We keep losing orders from hire firms who put 60 A three-phase supplies on building sites and outdoor stages. They want a watertight pin and sleeve cable connector: the socket half that goes on the end of the supply cord, five wires, 277/480 V. It gets dropped in puddles, hosed down and dragged about. Figure on 20,000 a year and a factory cost under 30 dollars.

It has to take any IEC 60309-2 watertight plug of the 63 A five-pole pattern. That means four 8 mm pins and a 10 mm earth pin, 67 mm long, on a 36.5 mm circle. Key at 6 o'clock, earth at 7. The plug's shroud runs 67 mm deep between a 59 mm insert and a 71 mm bore. Its ring locks on two ramps, 95.5 mm across and rising 4 mm in 120 degrees. Earth must make at least 3 mm before the phases. Cords are 30 to 36.8 mm thick with 6 to 4 AWG cores. It must hold IP67 with a plug locked in and with the lid locked. The lid should open at least 90 degrees, drop shut by itself and survive a hand pushing 50 N on its edge when open. A 670 N pull on the cord must never reach the terminals. Creepage between poles at least 8 mm, and terminals no more than 50 K above ambient at 60 A.

Keep it under 1.2 kg without cord and under 320 mm long with the lid shut, because it hangs from small machines and has to fit the cable boxes. Nobody should get at live parts without a tool, but an electrician must be able to rewire it on site. We're a plastics moulder with a small metal shop. Our moulds can't have lifters, and assembly is by hand at benches.

# The design

**What the plug and the site ask for**

The plug fixes the front end. The rest follows from four load cases:
- Cord pull: 670 N, from jacket to shell.
- Hand on the open lid: 50 N at 106 mm from the hinge pin, or 5.3 N·m.
- Plug going in: I allow 55 N per pole, 275 N for all five.
- Current: 60 A. I allow 2 A/mm² in the contacts.

Depths below are measured back from the mouth.

**1. A shell that needs no earthing**

The shell is injection-moulded PA6, in a V0 grade round the live parts. The alternative is cast aluminium. Barrel and rear shell hold about 240 cm³. With the same walls, aluminium adds 240 × 1.5 g = 0.36 kg and takes the connector from 1.0 to 1.36 kg, over the limit. Thinner castings would pass on mass. They would still need an earth bond, a coating and machined seal seats, which all add cost.

**2. Opening it for wiring without a long seam**

A shell split lengthwise gives easy access, but it has two seams of about 205 mm to seal, and they cross the sealing rim and the gland. I split it across instead. The front half screws into the rear half on an 84 x 2 thread, and unscrewing it bares all five terminals.

A 76 x 2.5 O-ring seals radially. Its gap is (80.7 − 76.8)/2 = 1.95 mm, a squeeze of 22% that does not depend on how tight the thread is. Two lugs stop the thread at one angle.

There a lock slide enters a notch in the front flange. Its catch sits in a window and lets go only when a screwdriver presses it in.

The slide alone would not stop force. It overlaps the notch by only 2 x 1.6 mm, and two hands twisting with 10 N·m put 10,000/45 = 222 N, or 69 MPa, on that overlap, where damp nylon yields at about 45. So an M5 steel screw, threaded in the rear half's collar, reaches into a blind hole in the front half. Below the big thread it bears on 5 x 2.4 mm: 10,000/40 = 250 N, or 21 MPa before tilting. Its play is 0.25 mm and the slide's about 1.1, so the screw bears first. The hole lies ahead of the O-ring and leaves 1.3 mm of wall, so it lets no water in.

**3. Earth first, and no wrong pin**

All pins are equally long, so the sleeves set the order. The earth sleeve's tip lies 21 deep, the neutral's 32 and the phases' 35. Earth leads the phases by 14 mm. The live entries narrow to 9.2 mm, so a 10 mm earth pin cannot enter.

Phases and neutral share one sleeve, with the neutral seated 3 mm further forward. Its bore is long enough for a 67 mm pin in either seat. That saves a turned part and serves the cost aim.

**4. Grip that outlasts warm brass**

A rolled sheet contact is cheap but needs a second current joint to its terminal. I turn sleeve and terminal in one piece from 15.875 mm C360 bar, nickel plated. Four slots make fingers. The phase bore is 7.5 mm at the mouth, so an 8 mm pin opens each finger by 0.25 mm. Brass alone relaxes when warm, so a spring-steel clip presses the fingers together.

The weakest phase section, at the clip's groove, has π(5.2² − 3.75²) − 4 × 1.45 = 35 mm². That gives 60/35 = 1.7 A/mm².

**5. Terminals for fine strands**

A bare screw tip cuts strands. Each M8 screw therefore drives a steel pressure plate, bent as a stirrup round the screw so that backing out lifts it again. The open way is 7.35 mm high. The wire bore lies 1.9 mm off centre, which gives the screw more thread but leaves only 1.3 mm of brass opposite.

**6. Keeping 480 V apart**

Carrier and cover shut the sleeves in separate chambers. Neighbouring terminals are 21.5 − 15.9 = 5.6 mm apart, too little across a plain joint. A star of 3 mm high ribs on the cover enters grooves in the carrier and adds 2 × 3 mm. With the sleeves' float that leaves about 11 mm.

Three tapping screws hold the insert. They stand unevenly, so of 275 N one takes 123 N, over π × 2.9 × 4.7 = 43 mm² of nylon, about 3 MPa.

**7. A lid that seals all round**

One latch opposite the hinge would press the gasket unevenly. Instead a ring turns freely on the lid disc and runs two lugs behind the ramps that also hold the plug. The disc does not turn, so the gasket is not dragged. Its lip is squeezed 0.6 of 3.3 mm, or 18%.

The ramp angle is about 2.4 degrees, so friction holds the ring. It is tight after 60 degrees, and another 50 would take up 1.7 mm of wear.

Lugs inside the ring would need lifters. They are moulded on a separate lug ring and welded in. Both are polycarbonate, which welds well with ultrasound.

A torsion spring closes the lid. Open, two heels land on the housing, 13.5 mm along from the pin. The 50 N hand puts 5,300/13.5 = 393 N on them together.

**8. Holding the cord within 320 mm**

A woven mesh grip four cord diameters long adds 147 mm behind the nut: 17 + 213 + 147 = 377 mm, too long. Two jaws in a frame on the gland nut do it in 286 mm overall. They open to 37 mm and close to 23. Pull goes through jaws, frame and thread into the shell. The frame's two posts carry 670/(2 × 62) = 5.4 MPa in tension, before bending.

The nut also squeezes a grommet whose inner rings are cut out to suit the cord. A screw between teeth on the neck stops the nut turning.

**Making the pieces at 20,000 a year**

- Front housing, carrier, cover, lid disc, lid ring, lug ring, slide, jaws: injection moulded, with draft and cored lumps.
- Rear housing and gland nut: the same, with unscrewing cores for the inner threads. The collar's screw hole is then drilled, faced and tapped in a jig.
- Sleeves and hinge pin: turned, then plated.
- Clips, pressure plates, friction washer: stamped.
- Lid spring: coiled from stainless wire.
- Grommet and gasket: compression-moulded neoprene.
- Label: die cut.
- Bought: screws, square nuts, O-ring, and a nylon spacer as the spring's arbor.

**Bench assembly**

1. Fit clip, screw and plate to each sleeve.
2. Load the sleeves into the carrier from behind, add the cover and screw this insert into the front housing. Uneven screw positions allow one way only.
3. Weld the lug ring into the lid ring, snap it on the disc, then add gasket, spring and arbor.
4. Set the lid between the ears and press in the pin.
5. Fit the O-ring, screw on the rear housing, push the slide home and drive the collar screw.
6. Add grommet, washer, gland nut with jaws, locking screw and label.

**Check against the brief**

- Plug fit: to be tested with gauge plugs, the ramps above all. At 67 mm deep, draft makes the insert 60.0 mm and the bore 70.5, so the shroud has 5.2 mm, not the brief's 6.0. Unless the standard's limits allow that, both need less draft.
- Earth lead 3 mm: met, 14 mm to the phases and 11 to the neutral.
- Creepage 8 mm: met, about 11 mm at the carrier joint.
- 50 K rise: to be tested.
- IP67, lid locked or plug locked: to be tested. A lid that has only dropped shut is not watertight; the ring must be turned. Immersion does not prove hosing, which needs a jet test of its own.
- Drops and dragging: to be tested, lid and hinge ears above all.
- Lid opening 90 degrees: met, 105.
- Lid closing by itself, and 50 N on its edge: to be tested.
- Cord 30 to 36.8 mm: the jaws take it, 23 to 37. Above 35 the cord must stretch the grommet's bore, so fitting and seal are to be tested.
- Cores 6 to 4 AWG: to be tested for pull-out, with the screw torque limited to suit the 1.3 mm wall.
- 670 N pull: the load path bypasses the terminals; grip and frame to be tested.
- Mass 1.2 kg: met, about 1.0 kg.
- Length 320 mm: met, 286.
- Tool needed to open: to be tested. The collar screw and the catch each need a screwdriver. Two hands twisting with 10 N·m put 21 MPa on the nylon at the screw's end, before tilting, where it yields at about 45. If it gave way it would bare 480 V, so forced unscrewing must be tested before release.
- Live parts from the front: the live sleeves lie at least 32 mm deep behind 9.2 mm throats; to be tried with the standard test finger.
- Rewiring on site: met. With the rear half off, a 4 mm hex key reaches all five terminal screws.
- 30 dollars: not costed. Pieces and bench time must be priced at 20,000 a year before release. The moulded shell, shared sleeve and standard bought parts serve it.

design.py (build123d, millimetres) builds the pieces and their assembly, and ends with product, the parts list, where each made piece names the folder of its shop programs. Its other words: bodies: what moves as one, the first standing still; joins: how the copies of a body hold; joints: a tree, each at 0 in the pose drawn; after: joints that move first; holds_by: the pair that keeps a setting, or hand, or load; stops: copies that meet at the end of a range; followers: pushed along until they touch; springs: their two ends; order: each copy with the way it comes from, and how far; show: about six seconds of the product at work; stands: false if it is held, hung or bolted down; comes_out: pulls right out; pushed: stays until it is moved on; limbs: a latch, tab or flap that bends as part of its piece; yearly: how many are made in a year; spec: the ratings, loads, sizes and flows of such a product. Part 1 of 2:

FILE: design.py
"""Watertight pin and sleeve cable connector, IEC 60309-2, 60 A, 277/480 V, five wires."""
from math import asin, cos, degrees, radians, sin, tan

from build123d import *


# Pieces lie about Z, which runs back from the mouth; X is up, so angles run clockwise from 12 o'clock.
DRAFT = 0.5
SLOPE = tan(radians(DRAFT))
WALL = 3
PLAY = 0.25

# Socket face, IEC 60309-2 (CEE 63 A, five poles), earth at 7 o'clock
BORE_R, INSERT_R, SOCKET_DEPTH = 35.7, 29.4, 68
MOUTH_R, LEAD_IN = 36.3, 13  # a lead-in that thins the wall under the ramps
POLE_R, EARTH_AT, POLE_STEP = 18.25, 210, 72
KEYWAY_R, KEYWAY_AT, KEY_RIB_R = 5, 37.3, 8.5
EARTH, PHASE = (10, 21), (8, 35)  # pin diameter, and depth of the sleeve's tip
NEUTRAL_LEAD = 3  # the neutral has a phase's sleeve in a seat further forward, so that it makes first
POLES = [(*EARTH, 0), (*PHASE, 0), (*PHASE, 0), (*PHASE, 0), (*PHASE, NEUTRAL_LEAD)]
FACE_Z, ENTRY_R, ENTRY_DEPTH, SHALLOW_DEPTH, SINK_DEPTH = 0.5, 8.75, 20, 2.8, 3.7
PILOT_ENTRY_R, PILOT_R = 6.25, 3.5
PILOT_DEPTH, PILOT_WALL = 33, 1.4  # blind, with room for a plug's pilot pin

# Front housing, with the bayonet for the lid's ring and that of an IEC 60309-2 plug
RIM_R, BARREL_R, FLANGE_R, FLANGE_Z = 41.2, 40.5, 45.5, 67
FLOOR_Z = FLANGE_Z + WALL
RAMP_R, RAMP_FRONT, RAMP_BACK, RAMP_AT = 47.75, 3.5, 5.8, 55
RAMP_LEAD = 12  # IEC 60309-2 watertight bayonet: 95.5 across, rising 4 in 120 degrees
RAMP_SWEEP = 2.5  # the ramps' idle front faces lean back, so that the thick ends don't sink
RAMP_NOSE, LUG_NOSE = 15, 25  # lead-in angles that gather a lid which stands ajar
HOUSING_THREAD, HOUSING_PITCH, THREAD_Z, THREAD_END, SPIGOT_R, SPIGOT_END = 84, 2, 72, 80.5, 36.7, 86
SEAL_IN, SEAL_OUT, SEAL_Z, SEAL_BORE, SEAL_CORD = 38.4, 40.35, 82.5, 76, 2.5  # the O-ring is squeezed radially
STOP_AT, STOP_ARC = 81, 6  # two lugs end the thread's travel with the lock slide at its notch
BOSS_CIRCLE_R, BOSS_R, BOSS_END, BOSS_ANGLES = 33.3, 2.8, 78, (30, 174, 246)  # uneven, to key the insert
SCREW_PILOT_R, SCREW_CLEAR_R = 1.15, 1.6  # for 2.9 tapping screws
HINGE_X, HINGE_Z, PIN_D, PIN_LENGTH, PIN_CHAMFER = 51.5, 23.5, 4, 38, 0.4
PIN_KNURL = 4.5  # length of the knurl that bites into the ear at the end driven in last
EAR_IN, EAR_OUT, EAR_R, HINGE_FLOOR_R = 14.3, 18.5, 7, 38.6
HEEL_SEAT, HEEL_SEAT_Z = 37.6, 37  # flats beside the ears, on which the open lid's heels land
LABEL_Z, LABEL_LENGTH, LABEL_WIDTH, LABEL_CORNER, LABEL_T, LABEL_SEAT_R = 26.5, 22, 25, 3, 0.2, BARREL_R - 0.3

# Insert
CARRIER_END, COVER_SEAT, CHAMBER_R, LIP, END_PLAY = BOSS_END + WALL, BOSS_END + 2 * WALL, 8.3, 1.5, 0.2
TERMINAL_D, TERMINAL_Z, TERMINAL_END = 15.875, 77, 107  # 5/8 inch bar
COVER_R, COVER_FLOOR = SPIGOT_R - 0.3, TERMINAL_END + END_PLAY
BARRIER_END, BARRIER_T = 25, 1.2
SCREW_SLOT, SCREW_SLOT_END, KEY_FLAT, KEY_Z = 9, 15.2, 4.5, TERMINAL_END - 2
SLEEVE_WALL, GRIP, RELIEF, BAND, BORE_END, SLIT, SLIT_LENGTH = 1.5, 0.25, 0.1, 9, 67.5, 1, 31
PHASE_BORE_END = BORE_END + NEUTRAL_LEAD  # takes the whole IEC 60309-2 pin in the neutral's seat too
GROOVE_Z, GROOVE_WIDTH, GROOVE_DEPTH = 2.5, 6.4, 0.3
CLIP_T, CLIP_WIDTH, CLIP_WRAP, CLIP_LEG = 0.46, 6, 300, 0.6
CLIP_PRELOAD = 12  # degrees that a clip is curled further than it sits: 0.4 on its diameter
WIRE_D, WIRE_OFFSET, WIRE_DEPTH = 9.5, 1.9, 25
TERMINAL_THREAD, TERMINAL_PITCH, TERMINAL_SCREW_LENGTH, TERMINAL_SCREW_Z = 8, 1.25, 12, 96
PLATE_T, PLATE_WIDTH, PLATE_X, PLATE_TIP, EYE_D, EYE_HOLE = 0.76, 6.5, 0.7, 85, 8.2, 5.2
EYE_X, PLATE_BACK = PLATE_X + PLATE_T + TERMINAL_SCREW_LENGTH + END_PLAY, TERMINAL_END + 2 * END_PLAY
PLATE_TRAVEL = EYE_X - TERMINAL_D / 2

# Rear housing and its lock slide
COLLAR_R, COLLAR_Z, COLLAR_END, BODY_R = 48.7, 68, 88, 41.7
POCKET_IN, POCKET_OUT, POCKET_STEP, POCKET_ARC = 44.1, 45.8, 30.5, 26.5  # core out the collar
COLLAR_SCREW_AT, COLLAR_SCREW_Z, COLLAR_SCREW_SEAT, COLLAR_SCREW_FLOOR = 90, 76.5, 48.4, 38.1  # keeps the thread from being forced
COLLAR_SCREW_D, COLLAR_SCREW_LENGTH, COLLAR_SCREW_PITCH = 5, 10, 0.8
FLATS_R, FLATS_Z, FLATS_RUN_OUT, FLARE_R, FLARE_Z = 34.5, 140, 12, 37.8, 154
FIN_TOP, FIN_FRONT, FIN_BACK, FIN_WIDTH = 50, 114, 127.5, 7.5
TEETH_ROOT_R, TEETH_R, TEETH_END, TEETH_ANGLES = 29.8, 31.2, 184, (3, 22, 42, 56, 70, 88)
GLAND_THREAD, GLAND_PITCH, TAIL_END, SEAT_R, SEAT_Z, CABLE_WAY_R = 63, 2, 205, 27.5, 186, 20.5
LOCK_AT, TUNNEL_ARC, TUNNEL_IN, TUNNEL_OUT, HOOD_R, GUIDE_END = 217, 20, 43.6, 47.7, 49.7, 102
CHEEKS, CHEEK_T = (-36.3, -18.4), 2.4
TONGUE_IN, TONGUE_OUT, CATCH_Z, CATCH_WINDOW, PAD_LENGTH, LOCK_TRAVEL = 43.9, 47.4, 75, 4, 8.5, 6.5
FINGER_T, FINGER_TIP, FINGER_ROOT, CATCH_R, CATCH_BEND = 2.4, 1.6, 92, 48.7, 5.7

# Gland nut and cord clamp
NUT_AT, NUT_R, NUT_Z, NUT_BACK, NUT_FLATS_R, NECK_R = 33, 37, 174, 213, 34.5, 24
SHOULDER_Z = NUT_BACK - WALL
GLAND_TRAVEL = SHOULDER_Z - TAIL_END
NUT_THREAD_Z = TEETH_END + GLAND_TRAVEL + 1
FRAME_R, WINDOW_Z, WINDOW_END, NOTCH_Z, FRAME_END = 38, 236, 254, 261, 269
POST_HALF, POST_IN, RAIL_Y, RAIL = 7.5, 33.5, 17, 2.4
LOCK_SCREW_Z, LOCK_SCREW_R, LOCK_SCREW_LENGTH, LOCK_SCREW_PITCH = 181, 41, 8, 1.35
LOCK_SCREW_SEAT = TEETH_ROOT_R + 0.1 + LOCK_SCREW_LENGTH  # the head seats before the point reaches the wall
JAW_BACK, CABLE_R, JAW_TRAVEL, CLAMP_Y, CLAMP_PITCH, CLAMP_LENGTH, SQUARE_NUT = 12.8, 18.5, 7, 28, 0.7, 40, 7
JAW_CROWN, JAW_HOLLOW, JAW_WEB, JAW_RIB, JAW_RIB_Z = 31, 8.8, 4, 1.2, 6.5
JAW_Z, NUT_SEAT, CRUSH = (WINDOW_Z + WINDOW_END) / 2, JAW_BACK - 1.5, 0.15
GROMMET_R, WASHER_T, WASHER_OD, WASHER_ID, WASHER_Z = 17.5, 1.21, 2 * SEAT_R - 0.3, 39, TAIL_END - 2
PEEL_BORES, PEEL_T, PEEL_Z, PEEL_END = (25, 30), 1.4, 191, 195

# Lid, drawn shut
LID_OPEN, LID_MOST = 87, 105
RING_R, RING_WALL_R, RING_BORE_R, RING_TOP, RING_EDGE, RING_RIM, RING_RIBS = 54.5, 52.8, 49.8, -13.5, -11.5, 11.5, 12
DOME_R, DOME_RISE = 34, 2
HUB_R, HUB_PLAY = 33, 0.45  # room for the nylon to swell
GASKET_T, GASKET_SEAT, GASKET_OUT, GASKET_LIP_R, GASKET_SQUEEZE = 2, -2.7, 42.5, 38.7, 0.6
DISC_R, DISC_TOP, BEAD_Z = 47.2, GASKET_SEAT - 3.8, RING_TOP - PLAY
LUG_R, LUG_AT, LUG_ARC, LUG_RING_R, LUG_RING_Z, DIRECTOR = 44, 24, 24, 52.4, 8, 0.5
ARM_HALF, ARM_IN, ARM_OUT, KNUCKLE_IN, KNUCKLE_R, HEEL, HEEL_R = EAR_IN - 0.2, 41.6, 47, 9.3, 5.5, 18, 2
ARM_ANGLE = degrees(asin(ARM_HALF / LUG_R))
RING_TURN = 60  # the lugs are then tight on the ramps, with 50 degrees left to take up a worn gasket
SPRING_WIRE, COIL_R, COILS, COIL_PITCH, FIXED_LEG, LID_LEG, LEG_RISE = 1.4, 5.05, 10, 1.55, 20, 16, 25
ARBOR_D, ARBOR_BORE, ARBOR_LENGTH = 8, 4.3, 18
LEG_SEAT = HINGE_X - COIL_R - SPRING_WIRE / 2
COIL_ANGLE = 360 * COILS + LID_OPEN - LEG_RISE


def polar(radius, angle):
    return radius * cos(radians(angle)), radius * sin(radians(angle))


def turned(*points, at=(0, 0), start=0, arc=360, mode=Mode.ADD):
    """Revolves an outline of (radius, z) corners; a point in a list is the middle of an arc."""
    with BuildSketch(Pos(at) * Rot(Z=start) * Plane.XZ.location) as outline:
        with BuildLine():
            for a, b, c in zip(points, points[1:] + points[:1], points[2:] + points[:2]):
                if isinstance(b, list):
                    ThreePointArc(a, tuple(b), c)
                elif not isinstance(a, list):
                    Line(a, b)
        make_face()
    return revolve(outline.sketch, Axis((*at, 0), (0, 0, 1)), arc, mode=mode)


def band(r0, r1, z0, z1, **how):
    """A plain ring, or a sector of one."""
    return turned((r0, z0), (r1, z0), (r1, z1), (r0, z1), **how)


def peg(radius, tip, root, taper=DRAFT, **how):
    """A drafted round that has its radius at the tip and grows toward the root."""
    return turned((0, tip), (radius, tip), (radius + abs(root - tip) * tan(radians(taper)), root), (0, root), **how)


def sector(r0, r1, middle, arc):
    with BuildSketch(mode=Mode.PRIVATE) as face:
        Circle(r1)
        Circle(r0, mode=Mode.SUBTRACT)
        Polygon((0, 0), polar(2 * r1, middle - arc / 2), polar(2 * r1, middle + arc / 2), align=None, mode=Mode.INTERSECT)
    return face.sketch


def ramp_z(angle):
    return RAMP_BACK + RAMP_LEAD * (angle - RAMP_AT) / 360


def behind_ramp(r0, r1, start, arc):
    """A drafted block from r0 to r1 that lies on the bayonet's helical face."""
    with BuildPart(mode=Mode.PRIVATE) as block:
        with BuildLine():
            Helix(RAMP_LEAD, RAMP_LEAD * arc / 360, RAMP_R)
        with BuildSketch(Plane.XZ):
            Polygon(*[(r, (BARREL_R - r) / 20) for r in (r0, r1)], (r1 + 0.2, 10), (r0 - 0.2, 10), align=None)
        sweep(is_frenet=True)
    return Pos(Z=ramp_z(start)) * Rot(Z=start) * block.part


def label_patch(margin, r0, r1):
    with BuildPart(mode=Mode.PRIVATE) as patch:
        with BuildSketch(Plane.XZ), Locations((0, LABEL_Z)):
            RectangleRounded(LABEL_WIDTH + 2 * margin, LABEL_LENGTH + 2 * margin, LABEL_CORNER + margin)
        extrude(amount=r1 + 1)
        band(r0, r1, 0, FLANGE_Z, mode=Mode.INTERSECT)
    return patch.part


POLE_ANGLES = [EARTH_AT + POLE_STEP * k for k in range(len(POLES))]
POLE_PLACES = [Rot(Z=angle) * Pos(POLE_R, 0) for angle in POLE_ANGLES]
BETWEEN_POLES = [Rot(Z=angle + POLE_STEP / 2) for angle in POLE_ANGLES]
BOSSES = [polar(BOSS_CIRCLE_R, angle) for angle in BOSS_ANGLES]
ON_HINGE = Pos(HINGE_X, 0, HINGE_Z) * Rot(X=90)


def hinge_room():
    """The way between the ears, for the lid's arm and spring."""
    with BuildPart(mode=Mode.PRIVATE) as room:
        with BuildSketch(Plane.YZ.offset(BORE_R - 1)), Locations((0, FLANGE_Z / 2 - 1)):
            Rectangle(2 * EAR_IN, FLANGE_Z + 2)
        extrude(amount=HINGE_X, taper=-1)
        band(0, HINGE_FLOOR_R, -5, FLOOR_Z, mode=Mode.SUBTRACT)
        with BuildSketch(Plane.YZ.offset(HEEL_SEAT)), Locations((0, HEEL_SEAT_Z)):
            Rectangle(2 * EAR_OUT, WALL)
        extrude(amount=-2 * WALL, taper=-10, mode=Mode.SUBTRACT)
    return room.part


def make_front_housing():
    thread_r, floor_r = HOUSING_THREAD / 2, INSERT_R + FLOOR_Z * SLOPE + 0.2
    with BuildPart() as ramp:
        band(BARREL_R - 1, RAMP_R, RAMP_FRONT, RING_RIM, start=RAMP_AT - 10, arc=190 - RAMP_AT)
        add(behind_ramp(BARREL_R - 2, RAMP_R + 2, RAMP_AT - 12, 194 - RAMP_AT), mode=Mode.SUBTRACT)
        split(bisect_by=Plane(Pos(0, RAMP_R, RAMP_FRONT) * Rot(DRAFT, RAMP_SWEEP, 0)))
        split(bisect_by=Plane((*polar(RAMP_R, RAMP_AT), 0), z_dir=(*polar(1, 2), 0)), keep=Keep.BOTTOM)
        split(bisect_by=Plane((*polar(RAMP_R, RAMP_AT), RAMP_FRONT + 1), z_dir=(*polar(tan(radians(RAMP_NOSE)), 4), 1)), keep=Keep.BOTTOM)
    with BuildPart() as arrow:
        with BuildSketch(Plane.XZ):
            Polygon(*[(polar(BARREL_R, LOCK_AT + angle)[0], z) for angle, z in ((-12, 48), (20, 48), (4, 64))], align=None)
        extrude(amount=FLANGE_R)
        band(BARREL_R - 0.25, FLANGE_R, 0, FLANGE_Z, mode=Mode.INTERSECT)
    with BuildPart() as housing:
        # Barrel, bayonet ramps and hinge ears
        band(0, BARREL_R, RAMP_FRONT, FLOOR_Z)
        with PolarLocations(0, 2):
            add(ramp.part)
        with BuildSketch(Plane.XZ):
            with BuildLine():
                crown = CenterArc((HINGE_X, HINGE_Z), EAR_R + 0.3, -90, 140)
                Polyline(crown @ 1, (48, 37), (40.5, FLANGE_Z + 1), (34, FLANGE_Z + 1), (34, (crown @ 0).Y), crown @ 0)
            make_face()
        extrude(amount=EAR_OUT, both=True, taper=1)
        add(hinge_room(), mode=Mode.SUBTRACT)
        # Sealing rim, flange and threaded spigot with the O-ring's seat
        turned((0, 0), (RIM_R - 0.4, 0), (RIM_R, 0.5), (RIM_R, RAMP_FRONT - 1), (BARREL_R, RAMP_FRONT), (BARREL_R, LEAD_IN), (HINGE_FLOOR_R - 1, LEAD_IN + 3), (0, LEAD_IN + 3))
        turned((0, FLANGE_Z - 1), (FLANGE_R, FLANGE_Z), (FLANGE_R, FLOOR_Z), (thread_r, FLOOR_Z), (thread_r, THREAD_END), (SEAL_OUT - 0.15, THREAD_END),
               (SEAL_OUT - 0.2, SEAL_Z), (SEAL_IN, SEAL_Z), (SEAL_IN, SPIGOT_END - 0.5), (SEAL_IN - 0.3, SPIGOT_END),
               (SPIGOT_R + 0.15, SPIGOT_END), (SPIGOT_R, FLOOR_Z), (0, FLOOR_Z))
        # The thread's stop lug
        with BuildSketch(Plane.XY.offset(FLOOR_Z)), Locations(Rot(Z=STOP_AT)):
            Polygon((thread_r - 1, 0), (thread_r - 1, -3.2), (FLANGE_R - 0.1, -2.3), (FLANGE_R - 0.1, 0), align=None)
        extrude(amount=THREAD_Z - PLAY - FLOOR_Z)
        # Rib over the keyway, with the bayonet's end stop
        turned((0, 0), (KEY_RIB_R + 0.7, 0), (KEY_RIB_R + 0.7, 2), (KEY_RIB_R, 3), (KEY_RIB_R - 0.6, FLANGE_Z + 0.5), (0, FLANGE_Z + 0.5), at=(-KEYWAY_AT, 0))
        with BuildSketch(Plane.XZ), Locations((-RAMP_R + 1.7, 11)):
            Rectangle(5, 4.5)
        extrude(amount=3.5, both=True, taper=1)
        # Room for the plug's shroud and key
        turned((0, 0), (MOUTH_R + 0.3, 0), (MOUTH_R, 0.3), (MOUTH_R - 0.1, LEAD_IN - 4), (BORE_R, LEAD_IN), (BORE_R - (SOCKET_DEPTH - LEAD_IN) * SLOPE, SOCKET_DEPTH),
               (floor_r, SOCKET_DEPTH), (floor_r + 0.1, FLOOR_Z), (0, FLOOR_Z), mode=Mode.SUBTRACT)
        with BuildSketch():
            with BuildLine():
                floor = CenterArc((-KEYWAY_AT, 0), KEYWAY_R, 105, 150)
                Polyline(floor @ 1, floor @ 1 + (floor % 1) * 5, floor @ 0 - (floor % 0) * 5, floor @ 0)
            make_face()
        extrude(amount=SOCKET_DEPTH, taper=DRAFT, mode=Mode.SUBTRACT)
        # Bosses for the insert
        with BuildSketch(Plane.XY.offset(FLOOR_Z)), Locations([Rot(Z=angle) * Pos(BOSS_CIRCLE_R, 0) for angle in BOSS_ANGLES]):
            Circle(BOSS_R)
            Rectangle(BOSS_R + 1, 2, align=(Align.MIN, Align.CENTER))
        extrude(amount=BOSS_END - FLOOR_Z, taper=DRAFT)
        for boss in BOSSES:
            band(0, SCREW_PILOT_R, FLOOR_Z - 0.5, BOSS_END, at=boss, mode=Mode.SUBTRACT)
        # Hinge pin's seat, lock notch, label recess and the arrow that points to the notch
        with Locations(ON_HINGE):
            Cylinder(PIN_D / 2 - 0.05, 2 * EAR_OUT, mode=Mode.SUBTRACT)
            with Locations((0, 0, EAR_OUT), (0, 0, -EAR_OUT)):
                Cylinder(4.75, 2.4, mode=Mode.SUBTRACT)
        with BuildSketch(Plane.XY.offset(FLANGE_Z - 1)):
            Polygon(polar(thread_r - 1, LOCK_AT - 10), polar(COLLAR_R, LOCK_AT - 10), polar(COLLAR_R, LOCK_AT + 1.5), polar(thread_r - 1, LOCK_AT + 1.5), align=None)
            Circle(TUNNEL_IN, mode=Mode.SUBTRACT)
        extrude(amount=WALL + 1, mode=Mode.SUBTRACT)
        add([label_patch(1, LABEL_SEAT_R, FLANGE_R), arrow.part], mode=Mode.SUBTRACT)
        # Blind hole for the collar screw's end, ahead of the O-ring
        with BuildSketch(Rot(Z=COLLAR_SCREW_AT) * Plane.YZ.offset(COLLAR_SCREW_FLOOR).location), Locations((0, COLLAR_SCREW_Z)):
            Circle(COLLAR_SCREW_D / 2 + PLAY)
        extrude(amount=thread_r + 1 - COLLAR_SCREW_FLOOR, mode=Mode.SUBTRACT)
    return housing.part


def entry_depth(pin):
    return SHALLOW_DEPTH if pin == EARTH[0] else ENTRY_DEPTH


def make_contact_carrier():
    with BuildPart() as carrier:
        turned((0, FACE_Z), (INSERT_R - 0.8, FACE_Z), [INSERT_R - 0.2, FACE_Z + 0.25], (INSERT_R, FACE_Z + 0.8), (INSERT_R + BOSS_END * SLOPE, BOSS_END),
               (COVER_R, BOSS_END), (COVER_R + 0.1, CARRIER_END), (0, CARRIER_END))
        # The middle is cored from behind, round the countersunk, blind pilot bore
        with BuildSketch(Plane.XY.offset(SINK_DEPTH)) as middle:
            RegularPolygon(7.5, len(POLES), major_radius=False, rotation=EARTH_AT + POLE_STEP / 2)
            fillet(middle.vertices(), 0.6)
        extrude(amount=CARRIER_END, taper=-DRAFT, mode=Mode.SUBTRACT)
        floor_r = PILOT_R - PILOT_DEPTH * SLOPE
        peg(floor_r + PILOT_WALL, PILOT_DEPTH + LIP, SHALLOW_DEPTH)
        turned((0, FACE_Z), (PILOT_ENTRY_R, FACE_Z), (PILOT_R, SINK_DEPTH), (floor_r, PILOT_DEPTH), (0, PILOT_DEPTH), mode=Mode.SUBTRACT)
        for angle, (pin, tip, lead) in zip(POLE_ANGLES, POLES):
            centre, depth, pin_r, throat_end = polar(POLE_R, angle), entry_depth(pin), pin / 2, tip - lead - END_PLAY
            # The earth's entry is countersunk; the others are deep bores
            floor_r, floor_z = (pin_r + 1, SINK_DEPTH) if depth == SHALLOW_DEPTH else (ENTRY_R - 0.3, depth)
            turned((0, 0), (ENTRY_R, 0), (ENTRY_R, FACE_Z + 0.5), (floor_r, floor_z), (0, floor_z), at=centre, mode=Mode.SUBTRACT)
            # Chamber with three ribs that guide the sleeve and carry its shoulder
            peg(CHAMBER_R, depth + LIP, CARRIER_END, taper=0.65, at=centre, mode=Mode.SUBTRACT)
            with BuildSketch(Plane.XY.offset(depth + LIP)), Locations(centre), PolarLocations(pin_r + SLEEVE_WALL, 3, angle + 60):
                Rectangle(CHAMBER_R - pin_r, 2.4, align=(Align.MIN, Align.CENTER))
            extrude(amount=TERMINAL_Z - lead - END_PLAY - depth - LIP, taper=DRAFT)
            peg(pin_r + SLEEVE_WALL + GRIP + 2 * END_PLAY, throat_end, CARRIER_END, at=centre, mode=Mode.SUBTRACT)
            # A throat that passes only the right pin, cools the arc and takes the pull on the sleeve
            peg(pin_r + 1.9, throat_end, floor_z, at=centre)
            peg(pin_r + 0.6, throat_end, 0, at=centre, mode=Mode.SUBTRACT)
        # Hollows between the poles, and grooves for the cover's creepage barriers
        with BuildSketch(Plane.XY.offset(FACE_Z + 2.2)) as hollows:
            with Locations(BETWEEN_POLES):
                Polygon((18.8, 0), (27.2, -7.9), (27.2, 7.9), align=None)
            fillet(hollows.vertices(), 1.7)
        extrude(amount=CARRIER_END, taper=-DRAFT, mode=Mode.SUBTRACT)
        add(barriers(END_PLAY), mode=Mode.SUBTRACT)
        with Locations(BOSSES):
            Hole(SCREW_CLEAR_R)
    return carrier.part


def barriers(play=0):
    """A star of five ribs that crosses the joint of cover and carrier and fences each pole off."""
    with BuildPart(mode=Mode.PRIVATE) as star:
        for place in BETWEEN_POLES:
            with BuildSketch(Plane.XY.offset(CARRIER_END)), Locations(place):
                Rectangle(BARRIER_END, BARRIER_T + 2 * play, align=(Align.MIN, Align.CENTER))
            extrude(amount=-WALL - play, taper=1)
        peg(BARRIER_T, CARRIER_END - WALL - play, CARRIER_END, taper=1)
    return star.part


def screw_slots():
    """Ways in the cover for the terminal screws, ending in grooves that guide the pressure plates."""
    with BuildPart(mode=Mode.PRIVATE) as slots:
        for place, (_, _, lead) in zip(POLE_PLACES, POLES):
            with BuildSketch(Plane.XY.offset(CARRIER_END)), Locations(place):
                Rectangle(SCREW_SLOT_END, SCREW_SLOT, align=(Align.MIN, Align.CENTER))
            extrude(amount=COVER_FLOOR - lead - CARRIER_END, taper=DRAFT)
            with BuildSketch(Plane.XY.offset(COVER_FLOOR - lead)), Locations(place * Pos(PLATE_X - PLATE_TRAVEL - 1, 0)):
                Rectangle(SCREW_SLOT_END + 2, PLATE_WIDTH + 2 * END_PLAY, align=(Align.MIN, Align.CENTER))
            extrude(amount=PLATE_T + 2 * END_PLAY)
    return slots.part


def make_terminal_cover():
    end, chamber_r = COVER_FLOOR + WALL, TERMINAL_D / 2 + PLAY
    with BuildPart() as cover:
        # Flange, and five tubes joined by a ring
        peg(COVER_R, COVER_SEAT, CARRIER_END, taper=1)
        turned((10.3, COVER_SEAT), (POLE_R + 1, COVER_SEAT), (POLE_R + 0.5, end - NEUTRAL_LEAD), (10.8, end - NEUTRAL_LEAD))
        for angle, (_, _, lead) in zip(POLE_ANGLES, POLES):
            peg(chamber_r + 1.8, end - lead, COVER_SEAT, taper=0.75, at=polar(POLE_R, angle))
            peg(chamber_r, COVER_FLOOR - lead, CARRIER_END, taper=0.75, at=polar(POLE_R, angle), mode=Mode.SUBTRACT)
            peg(WIRE_D / 2, COVER_FLOOR - lead, end - lead, taper=15, at=polar(POLE_R - WIRE_OFFSET, angle), mode=Mode.SUBTRACT)
            # A step keys the sleeve by its flat
            with BuildSketch(Plane.XY.offset(KEY_Z - lead + PLAY)), Locations(Rot(Z=angle) * Pos(POLE_R + KEY_FLAT + PLAY, 0)):
                Trapezoid(14.6, 3, 45, rotation=-90, align=(Align.CENTER, Align.MIN))
            extrude(amount=WALL)
        add(screw_slots(), mode=Mode.SUBTRACT)
        add(barriers())
        for boss in BOSSES:
            band(0, SCREW_CLEAR_R, CARRIER_END, COVER_SEAT, at=boss, mode=Mode.SUBTRACT)
    return cover.part


def sleeve(pin, tip, bore_end):
    """A slit contact tube, tighter at the mouth than the thinnest IEC 60309-2 pin, with a screw terminal behind."""
    r, outer, body, groove = pin / 2, pin / 2 + SLEEVE_WALL, TERMINAL_D / 2, tip + GROOVE_Z
    with BuildPart() as contact:
        turned((r + 0.5, tip), (outer - 0.4, tip), (outer, tip + 0.8), (outer, TERMINAL_Z), (body, TERMINAL_Z), (body, TERMINAL_END),
               (0, TERMINAL_END), (0, bore_end + 1), (r - GRIP, bore_end + 1), (r - GRIP, bore_end), (r + RELIEF, bore_end),
               (r + RELIEF, tip + BAND + 1), (r - GRIP, tip + BAND), (r - GRIP, tip + 1 + 2 * GRIP))
        band(outer - GROOVE_DEPTH, outer, groove, groove + GROOVE_WIDTH, mode=Mode.SUBTRACT)
        with BuildSketch(Plane.XY.offset(tip)):
            Rectangle(TERMINAL_D, SLIT)
            Rectangle(SLIT, TERMINAL_D)
        extrude(amount=SLIT_LENGTH, mode=Mode.SUBTRACT)
        with Locations((KEY_FLAT, 0, KEY_Z)):
            Box(TERMINAL_D, TERMINAL_D, TERMINAL_D, align=(Align.MIN, Align.CENTER, Align.MIN), mode=Mode.SUBTRACT)
        with Locations((-WIRE_OFFSET, 0, TERMINAL_END)):
            Hole(WIRE_D / 2, WIRE_DEPTH)
        with BuildSketch(Plane.YZ), Locations((0, TERMINAL_SCREW_Z)):
            Circle(TERMINAL_THREAD / 2)
        extrude(amount=TERMINAL_D, mode=Mode.SUBTRACT)
    return contact.part


def make_earth_sleeve():
    return sleeve(*EARTH, BORE_END)


def make_phase_sleeve():
    return sleeve(*PHASE, PHASE_BORE_END)


def clip_radius(pin):
    return pin / 2 + SLEEVE_WALL - GROOVE_DEPTH - 0.02


def sleeve_spring(pin):
    with BuildPart() as clip:
        band(clip_radius(pin), clip_radius(pin) + CLIP_T, -CLIP_WIDTH / 2, CLIP_WIDTH / 2, arc=CLIP_WRAP)
        for end in clip.faces().filter_by(GeomType.PLANE).filter_by(Axis.Z, reverse=True):
            extrude(end, CLIP_LEG)
    return clip.part


def make_earth_spring():
    return sleeve_spring(EARTH[0])


def make_sleeve_spring():
    return sleeve_spring(PHASE[0])


def make_pressure_plate():
    """A stirrup round the terminal screw: the tip presses the plate on the wire, and the top lifts it again by the eye."""
    top, back = EYE_X + PLATE_T, PLATE_BACK + PLATE_T
    with BuildPart() as plate:
        with BuildSketch(Plane.XZ) as side:
            Polygon((PLATE_X, PLATE_TIP), (PLATE_X + PLATE_T, PLATE_TIP), (PLATE_X + PLATE_T, PLATE_BACK), (EYE_X, PLATE_BACK),
                    (EYE_X, TERMINAL_SCREW_Z), (top, TERMINAL_SCREW_Z), (top, back), (PLATE_X, back), align=None)
            fillet(side.vertices().group_by(Axis.Y)[-2], PLATE_T)
            fillet(side.vertices().group_by(Axis.Y)[-1], 2 * PLATE_T)
        extrude(amount=PLATE_WIDTH / 2, both=True)
        # The eye lets the key through
        with Locations(Plane.YZ.offset(EYE_X + PLATE_T / 2)), Locations((0, TERMINAL_SCREW_Z)):
            Cylinder(EYE_D / 2, PLATE_T)
            Cylinder(EYE_HOLE / 2, PLATE_T, mode=Mode.SUBTRACT)
    return plate.part


def slide_tunnel():
    with BuildPart(mode=Mode.PRIVATE) as tunnel:
        with BuildSketch(Plane.XY.offset(COLLAR_Z)):
            add(sector(TUNNEL_IN, TUNNEL_OUT, LOCK_AT, TUNNEL_ARC))
        extrude(amount=COLLAR_END + 2 - COLLAR_Z, taper=DRAFT)
    return tunnel.part


def make_rear_housing():
    thread_r, tail_r, shoulder = HOUSING_THREAD / 2, GLAND_THREAD / 2, SPIGOT_END + PLAY
    with BuildPart() as housing:
        # Collar, tapered body, flare, neck and threaded tail
        turned((0, COLLAR_Z), (COLLAR_R - 0.4, COLLAR_Z), (COLLAR_R, COLLAR_Z + 0.4), (COLLAR_R, COLLAR_END - 2.5),
               [COLLAR_R - 0.8, COLLAR_END - 0.8], (COLLAR_R - 2.5, COLLAR_END), (BODY_R, COLLAR_END + 1), [39.8, 120], (36.7, FLATS_Z + 0.5),
               (36.3, FLARE_Z - 0.2), (FLARE_R - 1, FLARE_Z), [FLARE_R, FLARE_Z + 1.5], (FLARE_R - 1, FLARE_Z + WALL), (TEETH_ROOT_R, FLARE_Z + 4),
               (TEETH_ROOT_R, TEETH_END - 1), (tail_r, TEETH_END), (tail_r, TAIL_END - 1), (tail_r - 1, TAIL_END), (0, TAIL_END))
        # Spanner flats that run out into the taper
        with BuildSketch(*[Rot(Z=60 * k) * Plane.XZ.location for k in range(6)]):
            Polygon((FLATS_R, FLATS_Z), (FLATS_R + 5, FLATS_Z - FLATS_RUN_OUT), (FLATS_R + 4, FLARE_Z - 0.2), (FLATS_R, FLARE_Z - 0.4), align=None)
        extrude(amount=15, both=True, mode=Mode.SUBTRACT)
        # Teeth for the gland nut's locking screw, stepped to leave a split mould
        with BuildSketch(Plane.XY.offset(FLARE_Z + WALL)):
            for angle in TEETH_ANGLES:
                Rectangle(*polar(2 * TEETH_R, angle))
        extrude(amount=TEETH_END - FLARE_Z - WALL)
        # Slotted fin on top
        with BuildPart():
            with BuildSketch(Plane.YZ.offset(FLARE_R)), Locations((0, FIN_BACK - 10)):
                Rectangle(FIN_WIDTH, 20)
            extrude(amount=FIN_TOP - FLARE_R, taper=1)
            with BuildSketch(Plane.YZ.offset(FIN_TOP)), Locations((0, FIN_BACK - 12.5)):
                Rectangle(2.8, 20)
            extrude(amount=FLARE_R - FIN_TOP, taper=1, mode=Mode.SUBTRACT)
            split(bisect_by=Plane((FIN_TOP, 0, FIN_BACK - 2), z_dir=(FIN_FRONT + 2 - FIN_BACK, 0, 10)))
        # Cheeks beside the lock slide, the hood over its tunnel and the barb behind its pad
        with BuildSketch(Plane.YZ.offset(-COLLAR_R)), Locations([(y, (COLLAR_END + GUIDE_END) / 2 - 2) for y in CHEEKS]):
            Rectangle(CHEEK_T, GUIDE_END - COLLAR_END + 3.6)
        extrude(amount=30, taper=-DRAFT)
        band(COLLAR_R, 2 * COLLAR_R, COLLAR_Z, GUIDE_END + 1, mode=Mode.SUBTRACT)
        with BuildPart():
            with BuildSketch(Plane.YZ.offset(-HOOD_R)), Locations((sum(CHEEKS) / 2, COLLAR_Z)):
                Rectangle(CHEEKS[1] - CHEEKS[0] + CHEEK_T + 1, COLLAR_END - COLLAR_Z, align=(Align.CENTER, Align.MIN))
            extrude(amount=30, taper=-DRAFT)
            turned((COLLAR_R - 2, COLLAR_Z + 1), (COLLAR_R, COLLAR_Z + 1), (HOOD_R, CATCH_Z + CATCH_WINDOW), (HOOD_R, COLLAR_END - 1.5), (HOOD_R - 1, COLLAR_END - 0.4),
                   (COLLAR_R - 3, COLLAR_END - 0.2), mode=Mode.INTERSECT)
        stop_z = GUIDE_END + PAD_LENGTH + LOCK_TRAVEL
        with BuildPart():
            with BuildSketch(Plane.YZ.offset(-BODY_R)), Locations((polar(BODY_R, LOCK_AT)[1], stop_z)):
                Rectangle(3, 16)
            extrude(amount=15, taper=-DRAFT)
            turned((39, stop_z), (BODY_R + 1.8, stop_z), (BODY_R + 1.8, stop_z + 1), (39, stop_z + 7), mode=Mode.INTERSECT)
        # Thread, the O-ring's bore with its lead-in, wiring room and grommet seat
        turned((0, COLLAR_Z), (FLANGE_R + 0.5, COLLAR_Z), (FLANGE_R + 0.4, THREAD_Z), (thread_r, THREAD_Z), (thread_r, THREAD_END + 0.4),
               (SEAL_OUT + 0.6, THREAD_END + 0.4), (SEAL_OUT, SEAL_Z), (SEAL_OUT - 0.04, shoulder), (SEAL_IN, shoulder),
               (38, 102), [36.4, 120], (FLATS_R - WALL + 0.2, FLATS_Z), (FLATS_R - WALL, FLARE_Z), (TEETH_ROOT_R - 2.4, FLARE_Z + 1.5), (TEETH_ROOT_R - 2.8, SEAT_Z - 5),
               (CABLE_WAY_R, SEAT_Z - 4.8), (CABLE_WAY_R, SEAT_Z - 2), (SEAT_R, SEAT_Z - 1), (SEAT_R + 0.2, TAIL_END), (0, TAIL_END), mode=Mode.SUBTRACT)
        # The thread's stop lug and the collar's pockets
        band(thread_r + 0.4, FLANGE_R + 1, FLOOR_Z + PLAY, THREAD_Z, start=STOP_AT, arc=STOP_ARC)
        with BuildSketch(Plane.XY.offset(FLOOR_Z)):
            add([sector(POCKET_IN, POCKET_OUT, LOCK_AT + 180 + POCKET_STEP * k, POCKET_ARC) for k in range(-5, 6)])
            add(sector(POCKET_IN - 1, POCKET_OUT + 1, COLLAR_SCREW_AT, 11), mode=Mode.SUBTRACT)  # solid round the collar screw
        extrude(amount=COLLAR_END - WALL - FLOOR_Z, taper=DRAFT, mode=Mode.SUBTRACT)
        # Tapped hole for the collar screw, and a flat for its head
        for radius, floor in ((COLLAR_SCREW_D / 2, COLLAR_SCREW_FLOOR), (5, COLLAR_SCREW_SEAT)):
            with BuildSketch(Rot(Z=COLLAR_SCREW_AT) * Plane.YZ.offset(floor).location), Locations((0, COLLAR_SCREW_Z)):
                Circle(radius)
            extrude(amount=COLLAR_R + 1 - floor, mode=Mode.SUBTRACT)
        # The slide's tunnel, and the window in which its catch hooks until a screwdriver presses it in
        add(slide_tunnel(), mode=Mode.SUBTRACT)
        with BuildPart(mode=Mode.SUBTRACT):
            with BuildSketch(Plane.YZ.offset(-COLLAR_R)), Locations((polar(TUNNEL_OUT, LOCK_AT + 6)[1], CATCH_Z)):
                Rectangle(6, CATCH_WINDOW + 0.4)
            extrude(amount=20, taper=1)
            band(TONGUE_OUT, 2 * COLLAR_R, COLLAR_Z, COLLAR_END, mode=Mode.INTERSECT)
    return housing.part


def make_lock_slide():
    edge, nose, hook = TUNNEL_ARC / 2 - 0.6, CATCH_Z - CATCH_WINDOW / 2, CATCH_Z + CATCH_WINDOW / 2 - END_PLAY
    with BuildPart() as slide:
        # Hollow thumb pad, saddled just clear of the housing
        with BuildSketch(Plane.XY.offset(GUIDE_END)) as pad:
            Polygon((36, -14), (COLLAR_R + 0.5, -10), (COLLAR_R + 0.5, 10), (36, 14), align=None)
            fillet(pad.vertices().group_by(Axis.X)[-1], 4)
            Circle(BODY_R, mode=Mode.SUBTRACT)
        extrude(amount=PAD_LENGTH)
        draft(slide.faces().filter_by(Axis.Z), Plane.YZ.offset(BODY_R), 1)
        with BuildSketch(Plane.YZ.offset(TONGUE_OUT - 1)), Locations((0, GUIDE_END + PAD_LENGTH / 2)):
            RectangleRounded(15, 3.5, 1)
        extrude(amount=-10, taper=-1, mode=Mode.SUBTRACT)
        # Tongue, which reaches the notch only in the thread's last turn, and a spring finger with a square catch
        band(TONGUE_IN, TONGUE_OUT, COLLAR_Z, GUIDE_END + 1, start=-edge, arc=edge + 0.7)
        turned((TONGUE_OUT - FINGER_TIP, nose), (TONGUE_OUT - 0.2, nose), (CATCH_R, hook - 1.5), (CATCH_R, hook),
               (TONGUE_OUT, hook), (TONGUE_OUT, GUIDE_END + 1), (TONGUE_IN, GUIDE_END + 1),
               (TONGUE_IN, FINGER_ROOT + 2), (TONGUE_OUT - FINGER_T, FINGER_ROOT), start=3, arc=edge - 3)
    return slide.part


def make_gland_nut():
    thread_r, disc_z = GLAND_THREAD / 2, WINDOW_Z - WALL
    with BuildPart() as window:
        with BuildSketch(Plane.YZ), Locations((0, JAW_Z)):
            Rectangle(3 * FRAME_R, WINDOW_END - WINDOW_Z)
        extrude(amount=FRAME_R + 1, taper=-DRAFT)
        # Rails that guide the jaws, and the posts between them
        with BuildSketch(Plane.YZ), Locations((RAIL_Y, WINDOW_END), (-RAIL_Y, WINDOW_END)):
            Rectangle(RAIL, 2 * RAIL)
        extrude(amount=FRAME_R + 1, taper=DRAFT, mode=Mode.SUBTRACT)
        with BuildSketch(Plane.XY.offset(disc_z)):
            Polygon((0, POST_IN), (POST_HALF, POST_IN + 0.2), (POST_HALF, 2 * FRAME_R), (0, 2 * FRAME_R), align=None)
            mirror(about=Plane.XZ)
        extrude(amount=NOTCH_Z - disc_z, mode=Mode.SUBTRACT)
        mirror(about=Plane.YZ)
    with BuildPart() as nut:
        # Round at the front, running out into six crowned spanner flats
        with BuildSketch(Plane.XY.offset(NUT_Z)):
            with BuildLine():
                for k in range(6):
                    ThreePointArc(polar(NUT_R + 3.4, 60 * k - 30), polar(NUT_FLATS_R + 2.8, 60 * k), polar(NUT_R + 3.4, 60 * k + 30))
            make_face()
        extrude(amount=NUT_BACK + 1 - NUT_Z, taper=4)
        turned((0, NUT_Z), (NUT_R - 1, NUT_Z), [NUT_R - 0.3, NUT_Z + 0.3], (NUT_R, NUT_Z + 1), (NUT_R - 0.5, NUT_BACK), (0, NUT_BACK + 0.9), mode=Mode.INTERSECT)
        # Neck with four ribs, and the clamp frame
        turned((0, NUT_BACK), (NECK_R, NUT_BACK), (NECK_R, disc_z - 0.4), (FRAME_R - 0.5, disc_z), (FRAME_R, disc_z + 0.5), (FRAME_R, NOTCH_Z),
               (FRAME_R - 0.2, FRAME_END - 0.8), (FRAME_R - 1, FRAME_END), (0, FRAME_END))
        with BuildSketch(Plane.XY.offset(NUT_BACK - 1)):
            Rectangle(4.2, 2 * NUT_R - 1.4)
            Polygon((0, -2.3), (NUT_FLATS_R - 0.3, -1.7), (NUT_FLATS_R - 0.3, 1.7), (0, 2.3), align=None)
            mirror(about=Plane.YZ)
        extrude(amount=disc_z - NUT_BACK + 2)
        add(window.part, mode=Mode.SUBTRACT)
        # Thread, pressure collar and bell-mouthed cable way; the frame's end is cored
        turned((0, NUT_Z), (thread_r + 0.3, NUT_Z), (thread_r, NUT_THREAD_Z), (thread_r, SHOULDER_Z), (NECK_R + 0.7, SHOULDER_Z), (NECK_R + 0.5, WASHER_Z + WASHER_T),
               (CABLE_WAY_R + 0.4, WASHER_Z + WASHER_T), (CABLE_WAY_R, WINDOW_Z + 1), (CABLE_WAY_R, WINDOW_END - WALL), (CABLE_WAY_R + 0.2, NOTCH_Z),
               [CABLE_WAY_R + 1.3, FRAME_END - 3.5], (CABLE_WAY_R + 3, FRAME_END), (0, FRAME_END), mode=Mode.SUBTRACT)
        turned((NECK_R + 1.2, WINDOW_END + WALL), (FRAME_R - 4, WINDOW_END + WALL), (FRAME_R - 3.7, FRAME_END), (NECK_R + 1, FRAME_END), mode=Mode.SUBTRACT)
        # Cored corners and grip notches
        with BuildSketch(Plane.XY.offset(NUT_Z)):
            with BuildLine(mode=Mode.PRIVATE):
                middle = CenterArc((0, 0), NUT_R - 3, 16, 28)
            with PolarLocations(0, 6):
                SlotArc(middle, 2.4)
        extrude(amount=14, taper=DRAFT, mode=Mode.SUBTRACT)
        for k in range(6):
            turned((FRAME_R - 1.2, NOTCH_Z), (FRAME_R + 1, NOTCH_Z), (FRAME_R + 1, FRAME_END), (FRAME_R - 1.6, FRAME_END),
                   start=60 * k - 14, arc=28, mode=Mode.SUBTRACT)
        # Low boss that seats the locking screw and gives it two diameters of thread
        with BuildSketch(Plane.YZ.offset(NUT_FLATS_R)), Locations((0, LOCK_SCREW_Z)):
            Circle(BOSS_R + 0.4)
        extrude(amount=LOCK_SCREW_SEAT - NUT_FLATS_R, taper=1)
        with BuildSketch(Plane.YZ), Locations((0, LOCK_SCREW_Z)):
            Circle(SCREW_PILOT_R)
        extrude(amount=FRAME_R, mode=Mode.SUBTRACT)
    return nut.part


def jaw_outline():
    """Two ears under a gable, which is deepest where the cord bends the jaw most."""
    with BuildSketch(mode=Mode.PRIVATE) as outline:
        Polygon((0, 0), (JAW_CROWN, 0), (JAW_CROWN, 7), (JAW_BACK, CLAMP_Y + 4), (JAW_BACK, FRAME_R), (0, FRAME_R), align=None)
        mirror(about=Plane.XZ)
        fillet([corner for corner in outline.vertices() if corner.X > 1 and 1 < abs(corner.Y) < FRAME_R - 1], 4)
        Circle(FRAME_R - 0.2, mode=Mode.INTERSECT)
    return outline.sketch


def jaw_hollow():
    """Cores the gable out from the cord's side, and leaves it a roof."""
    with BuildPart(mode=Mode.PRIVATE) as hollow:
        with BuildSketch(Plane.YZ.offset(POST_HALF)):
            RectangleRounded(2 * RAIL_Y - JAW_WEB, JAW_HOLLOW, 0.6)
        extrude(amount=JAW_CROWN, taper=DRAFT)
        extrude(Pos(-JAW_WEB, 0) * jaw_outline(), JAW_HOLLOW, both=True, mode=Mode.INTERSECT)
    return hollow.part


def make_clamp_jaw():
    half, cable, saddle_r = (WINDOW_END - WINDOW_Z) / 2 - PLAY, (-JAW_TRAVEL, 0), CABLE_R + JAW_RIB
    with BuildPart() as jaw:
        extrude(jaw_outline(), half, both=True)
        with BuildSketch(Plane.YZ.offset(POST_HALF)):
            Rectangle(3 * FRAME_R, 2 * half)
            with Locations((RAIL_Y, half), (-RAIL_Y, half)):
                Rectangle(RAIL + 2 * PLAY, 2 * RAIL, mode=Mode.SUBTRACT)
        extrude(amount=JAW_CROWN, taper=DRAFT, mode=Mode.INTERSECT)
        # Saddle with two gripping ribs that open to 37 and close to 23
        ribs = [(r, z + step) for z in (-JAW_RIB_Z, JAW_RIB_Z) for r, step in ((saddle_r, -1.4), (CABLE_R, -0.4), (CABLE_R, 0.4), (saddle_r, 1.4))]
        turned((0, -half), (saddle_r, -half), *ribs, (saddle_r, half), (0, half), at=cable, start=180, mode=Mode.SUBTRACT)
        add(jaw_hollow(), mode=Mode.SUBTRACT)
        # Ways for head and nut, between cheeks that brace the ears
        with BuildSketch(Plane.YZ.offset(JAW_BACK)), Locations((CLAMP_Y, 0), (-CLAMP_Y, 0)):
            RectangleRounded(2 * (CLAMP_Y - RAIL_Y) - JAW_WEB, JAW_HOLLOW, 0.6)
        extrude(amount=JAW_CROWN, taper=-1, mode=Mode.SUBTRACT)
        # Screw holes, a seat for one head, and a pocket with crush ribs for one square nut
        with Locations((JAW_BACK, CLAMP_Y), (JAW_BACK, -CLAMP_Y)):
            Cylinder(2.25, 2 * JAW_BACK, rotation=(0, 90, 0), mode=Mode.SUBTRACT)
        with Locations((JAW_BACK, -CLAMP_Y)):
            Cylinder(4.25, 2 * (JAW_BACK - NUT_SEAT), rotation=(0, 90, 0), mode=Mode.SUBTRACT)
        with Locations((JAW_BACK, CLAMP_Y)):
            Box(2 * (JAW_BACK - NUT_SEAT), SQUARE_NUT + PLAY, SQUARE_NUT + PLAY, mode=Mode.SUBTRACT)
        with BuildSketch(Plane.YZ.offset(NUT_SEAT)), Locations((CLAMP_Y, 0)), PolarLocations(SQUARE_NUT / 2 - CRUSH, 4):
            Circle(0.6, align=(Align.MIN, Align.CENTER))
        extrude(amount=JAW_BACK - NUT_SEAT)
    return jaw.part


def make_grommet():  # 50 Shore A, for cords of 25 to 36.8
    with BuildPart() as grommet:
        turned((GROMMET_R, SEAT_Z - 2), (CABLE_WAY_R, SEAT_Z - 2), (SEAT_R, SEAT_Z - 1), (SEAT_R + 0.15, WASHER_Z), (CABLE_R + 1, WASHER_Z), (GROMMET_R, WASHER_Z - 3))
        # Rings on a thin web, which are cut out to suit the cord
        band(PEEL_BORES[0] / 2, GROMMET_R, PEEL_Z, PEEL_Z + 1)
        for bore in PEEL_BORES:
            band(bore / 2, bore / 2 + PEEL_T, PEEL_Z, PEEL_END)
    return grommet.part


def make_friction_washer():
    with BuildPart() as washer:
        band(WASHER_ID / 2, WASHER_OD / 2, 0, WASHER_T)
    return washer.part


def spring_room():
    """The way between the lid's knuckles, with a step for the coils and a groove that seats the spring's leg."""
    with BuildPart(mode=Mode.PRIVATE) as room:
        for x, y, z, width in ((ARM_OUT, 0, GASKET_SEAT, 2 * KNUCKLE_IN - 0.2), (LEG_SEAT - 0.2, 0, RING_RIM + WALL, 2 * KNUCKLE_IN - 0.4),
                               (LEG_SEAT, 1.8 - KNUCKLE_IN, HINGE_Z - LID_LEG - 2, 2.6)):
            with BuildSketch(Plane.XY.offset(z)), Locations((x, y)):
                Rectangle(HINGE_X / 2, width, align=(Align.MIN, Align.CENTER))
            extrude(amount=4 * HINGE_Z, taper=-DRAFT)
    return room.part


def make_lid_disc():
    crown_z = BEAD_Z - 1.2 - DOME_RISE
    # The heels lie on their seats when the lid is fully open
    drop = HINGE_X - HEEL_SEAT - HEEL_R
    pivot, heel_angle = Vector(HINGE_X, HINGE_Z), 90 + degrees(asin(drop / HEEL)) - LID_MOST
    with BuildPart() as disc:
        # Pad that thickens the flange at the arm's root
        with BuildSketch(Plane.XZ):
            Polygon((HUB_R + 3, DISC_TOP + 0.5), (HUB_R + 4.5, DISC_TOP - 1), (ARM_IN + 0.2, DISC_TOP - 1), (ARM_IN + 2.5, DISC_TOP + 0.5), align=None)
        extrude(amount=2 * ARM_HALF, both=True, taper=DRAFT)
        band(0, DISC_R - 0.5, BEAD_Z, 0, mode=Mode.INTERSECT)
        # Dome with its snap bead, hub, flange and the gasket's shoulder
        turned((0, crown_z), (1, crown_z), [DOME_R / 2, crown_z + DOME_RISE / 4], (DOME_R - 1, BEAD_Z - 1.2), [DOME_R - 0.3, BEAD_Z - 0.8], (DOME_R, BEAD_Z),
               (HUB_R, BEAD_Z), (HUB_R, DISC_TOP), (DISC_R, DISC_TOP + 0.3), (DISC_R, GASKET_SEAT), (HUB_R, GASKET_SEAT), (HUB_R, 1),
               (HUB_R - 2.2, 1), (HUB_R - 2.8, BEAD_Z + 1.5), [DOME_R / 2, crown_z + DOME_RISE / 4 + WALL], (1, crown_z + WALL), (0, crown_z + WALL))
        # Notches that let the bayonet lugs pass
        for start in (LUG_AT - 2, LUG_AT + 178):
            with BuildSketch(Plane.XY.offset(BEAD_Z)):
                Polygon(polar(LUG_R - 2, start + 2), polar(2 * DISC_R, start - 25), polar(2 * DISC_R, start + LUG_ARC + 29), polar(LUG_R - 2, start + LUG_ARC + 2), align=None)
                Circle(LUG_R - 0.4, mode=Mode.SUBTRACT)
            extrude(amount=GASKET_SEAT - BEAD_Z, mode=Mode.SUBTRACT)
        # Arm, and two knuckles with the spring's room between them
        with BuildPart():
            with BuildSketch(Plane.XZ):
                with BuildLine():
                    heel = CenterArc(pivot + polar(HEEL, heel_angle), HEEL_R, heel_angle - 75, 150)
                    knuckle = CenterArc(pivot, KNUCKLE_R, heel_angle + 82, 15)
                    Line(heel @ 1, knuckle @ 0)
                    Polyline(knuckle @ 1, (ARM_IN + 0.3, HINGE_Z), (ARM_IN, DISC_TOP + 1), (ARM_OUT + 0.1, DISC_TOP + 1), (ARM_OUT + 0.1, RING_RIM + 1),
                             pivot + polar(KNUCKLE_R, heel_angle - 80), heel @ 0)
                make_face()
            extrude(amount=ARM_HALF, both=True, taper=DRAFT)
            add(spring_room(), mode=Mode.SUBTRACT)
        with Locations(ON_HINGE):
            Cylinder(PIN_D / 2 + 0.1, 2 * EAR_OUT, mode=Mode.SUBTRACT)
    return disc.part


def make_lid_ring():
    hole_r, band_z = HUB_R + HUB_PLAY, RING_RIM - 5.5
    with BuildPart() as ring:
        # Grip ribs
        with BuildSketch(Plane.XY.offset(band_z)), PolarLocations(RING_WALL_R, RING_RIBS, 15):
            Rectangle(6, 7.6)
        extrude(amount=RING_TOP - band_z, taper=1.5)
        turned((RING_WALL_R - 1, RING_EDGE), (RING_R - 1.3, RING_EDGE), [RING_R - 0.65, RING_EDGE + 0.3], (RING_R - 0.4, RING_EDGE + 0.9),
               (RING_R, band_z), (RING_WALL_R - 1, band_z), mode=Mode.INTERSECT)
        # Top, skirt with its band and rebate, and the hub that presses on the disc
        turned((hole_r, RING_TOP), (DOME_R + 1, RING_TOP), (RING_WALL_R - 1, RING_EDGE), (RING_WALL_R - 0.3, RING_EDGE + 0.5), (RING_WALL_R, band_z),
               (RING_R, band_z), (RING_R + 0.1, RING_RIM), (LUG_RING_R + 0.1, RING_RIM), (LUG_RING_R, LUG_RING_Z), (RING_BORE_R + 0.4, LUG_RING_Z),
               (RING_BORE_R, RING_EDGE + WALL), (hole_r + 2.6, RING_TOP + WALL), (hole_r + 2.4, DISC_TOP), (hole_r + 0.8, DISC_TOP), (hole_r, RING_TOP + 2))
    return ring.part


def make_lug_ring():  # carries the lid ring's two bayonet lugs, which a mould without lifters can't form inside it
    locked = LUG_AT + RING_TURN
    with BuildPart() as lug:
        add(behind_ramp(LUG_R, RING_BORE_R + 0.1, locked, LUG_ARC))
        split(bisect_by=Plane.XY.offset(RING_RIM), keep=Keep.BOTTOM)
        split(bisect_by=Plane(Rot(Z=locked + LUG_ARC) * Pos(Z=ramp_z(locked + LUG_ARC) + 2) * Rot(X=LUG_NOSE)))
    with BuildPart() as ring:
        turned((RING_BORE_R, LUG_RING_Z), (LUG_RING_R, LUG_RING_Z), (LUG_RING_R + 0.1, RING_RIM), (RING_BORE_R - 0.1, RING_RIM))
        with PolarLocations(0, 2, -RING_TURN):
            add(lug.part)
    return ring.part

def lug_ring_as_moulded():
    """With its energy director: a ridge of 90 degrees all round, which melts and spreads over the rebate's floor in welding."""
    seam_r, land_z = LUG_RING_R - 1, LUG_RING_Z + DIRECTOR ** 2 / (LUG_RING_R - RING_BORE_R)
    with BuildPart() as blank:
        add(make_lug_ring())
        band(RING_BORE_R - 0.05, RING_R, 0, land_z, mode=Mode.SUBTRACT)
        turned((seam_r - DIRECTOR, land_z), (seam_r, land_z - DIRECTOR), (seam_r + DIRECTOR, land_z))
    return blank.part


def make_lid_gasket():  # 50 Shore A
    top, rounds = GASKET_SQUEEZE - GASKET_SEAT, ((GASKET_LIP_R, (0, 0)), (KEYWAY_R + 2, (-KEYWAY_AT, 0)))
    with BuildPart() as gasket:
        # A narrow lip that follows the rim round the keyway
        for radius, centre in rounds:
            turned((0, GASKET_T), (radius + 0.8, GASKET_T), (radius + 0.3, top), (0, top), at=centre)
        for radius, centre in rounds:
            turned((0, GASKET_T), (radius - 0.8, GASKET_T), (radius - 0.3, top), (0, top), at=centre, mode=Mode.SUBTRACT)
        # Flat ring, centred by the disc's shoulder and keyed by the lid's arm
        with BuildSketch():
            Circle(GASKET_OUT)
            with Locations((-KEYWAY_AT, 0)):
                Circle(KEY_RIB_R + 1)
            Circle(HUB_R + 0.1, mode=Mode.SUBTRACT)
        extrude(amount=GASKET_T)
        split(bisect_by=Plane.YZ.offset(ARM_IN - 0.1), keep=Keep.BOTTOM)
    return gasket.part


def make_hinge_pin():
    with BuildPart() as pin:
        Cylinder(PIN_D / 2, PIN_LENGTH)
        chamfer(pin.edges().filter_by(GeomType.CIRCLE), PIN_CHAMFER)
    return pin.part


def spring_path():
    """The lid spring's wire about Z: housing leg, coils, lid leg."""
    length = COIL_PITCH * COIL_ANGLE / 360
    with BuildLine(mode=Mode.PRIVATE) as path:
        coil = Helix(COIL_PITCH, length, COIL_R, center=(0, 0, -length / 2))
        first = Line(coil @ 0 - (0, FIXED_LEG), coil @ 0)
        last = Line(coil @ 1, coil @ 1 + polar(LID_LEG, COIL_ANGLE + 90))
    return first, coil, last


def make_lid_spring():
    path = Wire([edge for line in spring_path() for edge in line.edges()])
    with BuildPart() as spring:
        with BuildSketch(Plane(path @ 0, z_dir=path % 0)):
            Circle(SPRING_WIRE / 2)
        sweep(path=path)
    return spring.part


def make_spring_arbor():
    with BuildPart() as arbor:
        band(ARBOR_BORE / 2, ARBOR_D / 2, 0, ARBOR_LENGTH)
    return arbor.part
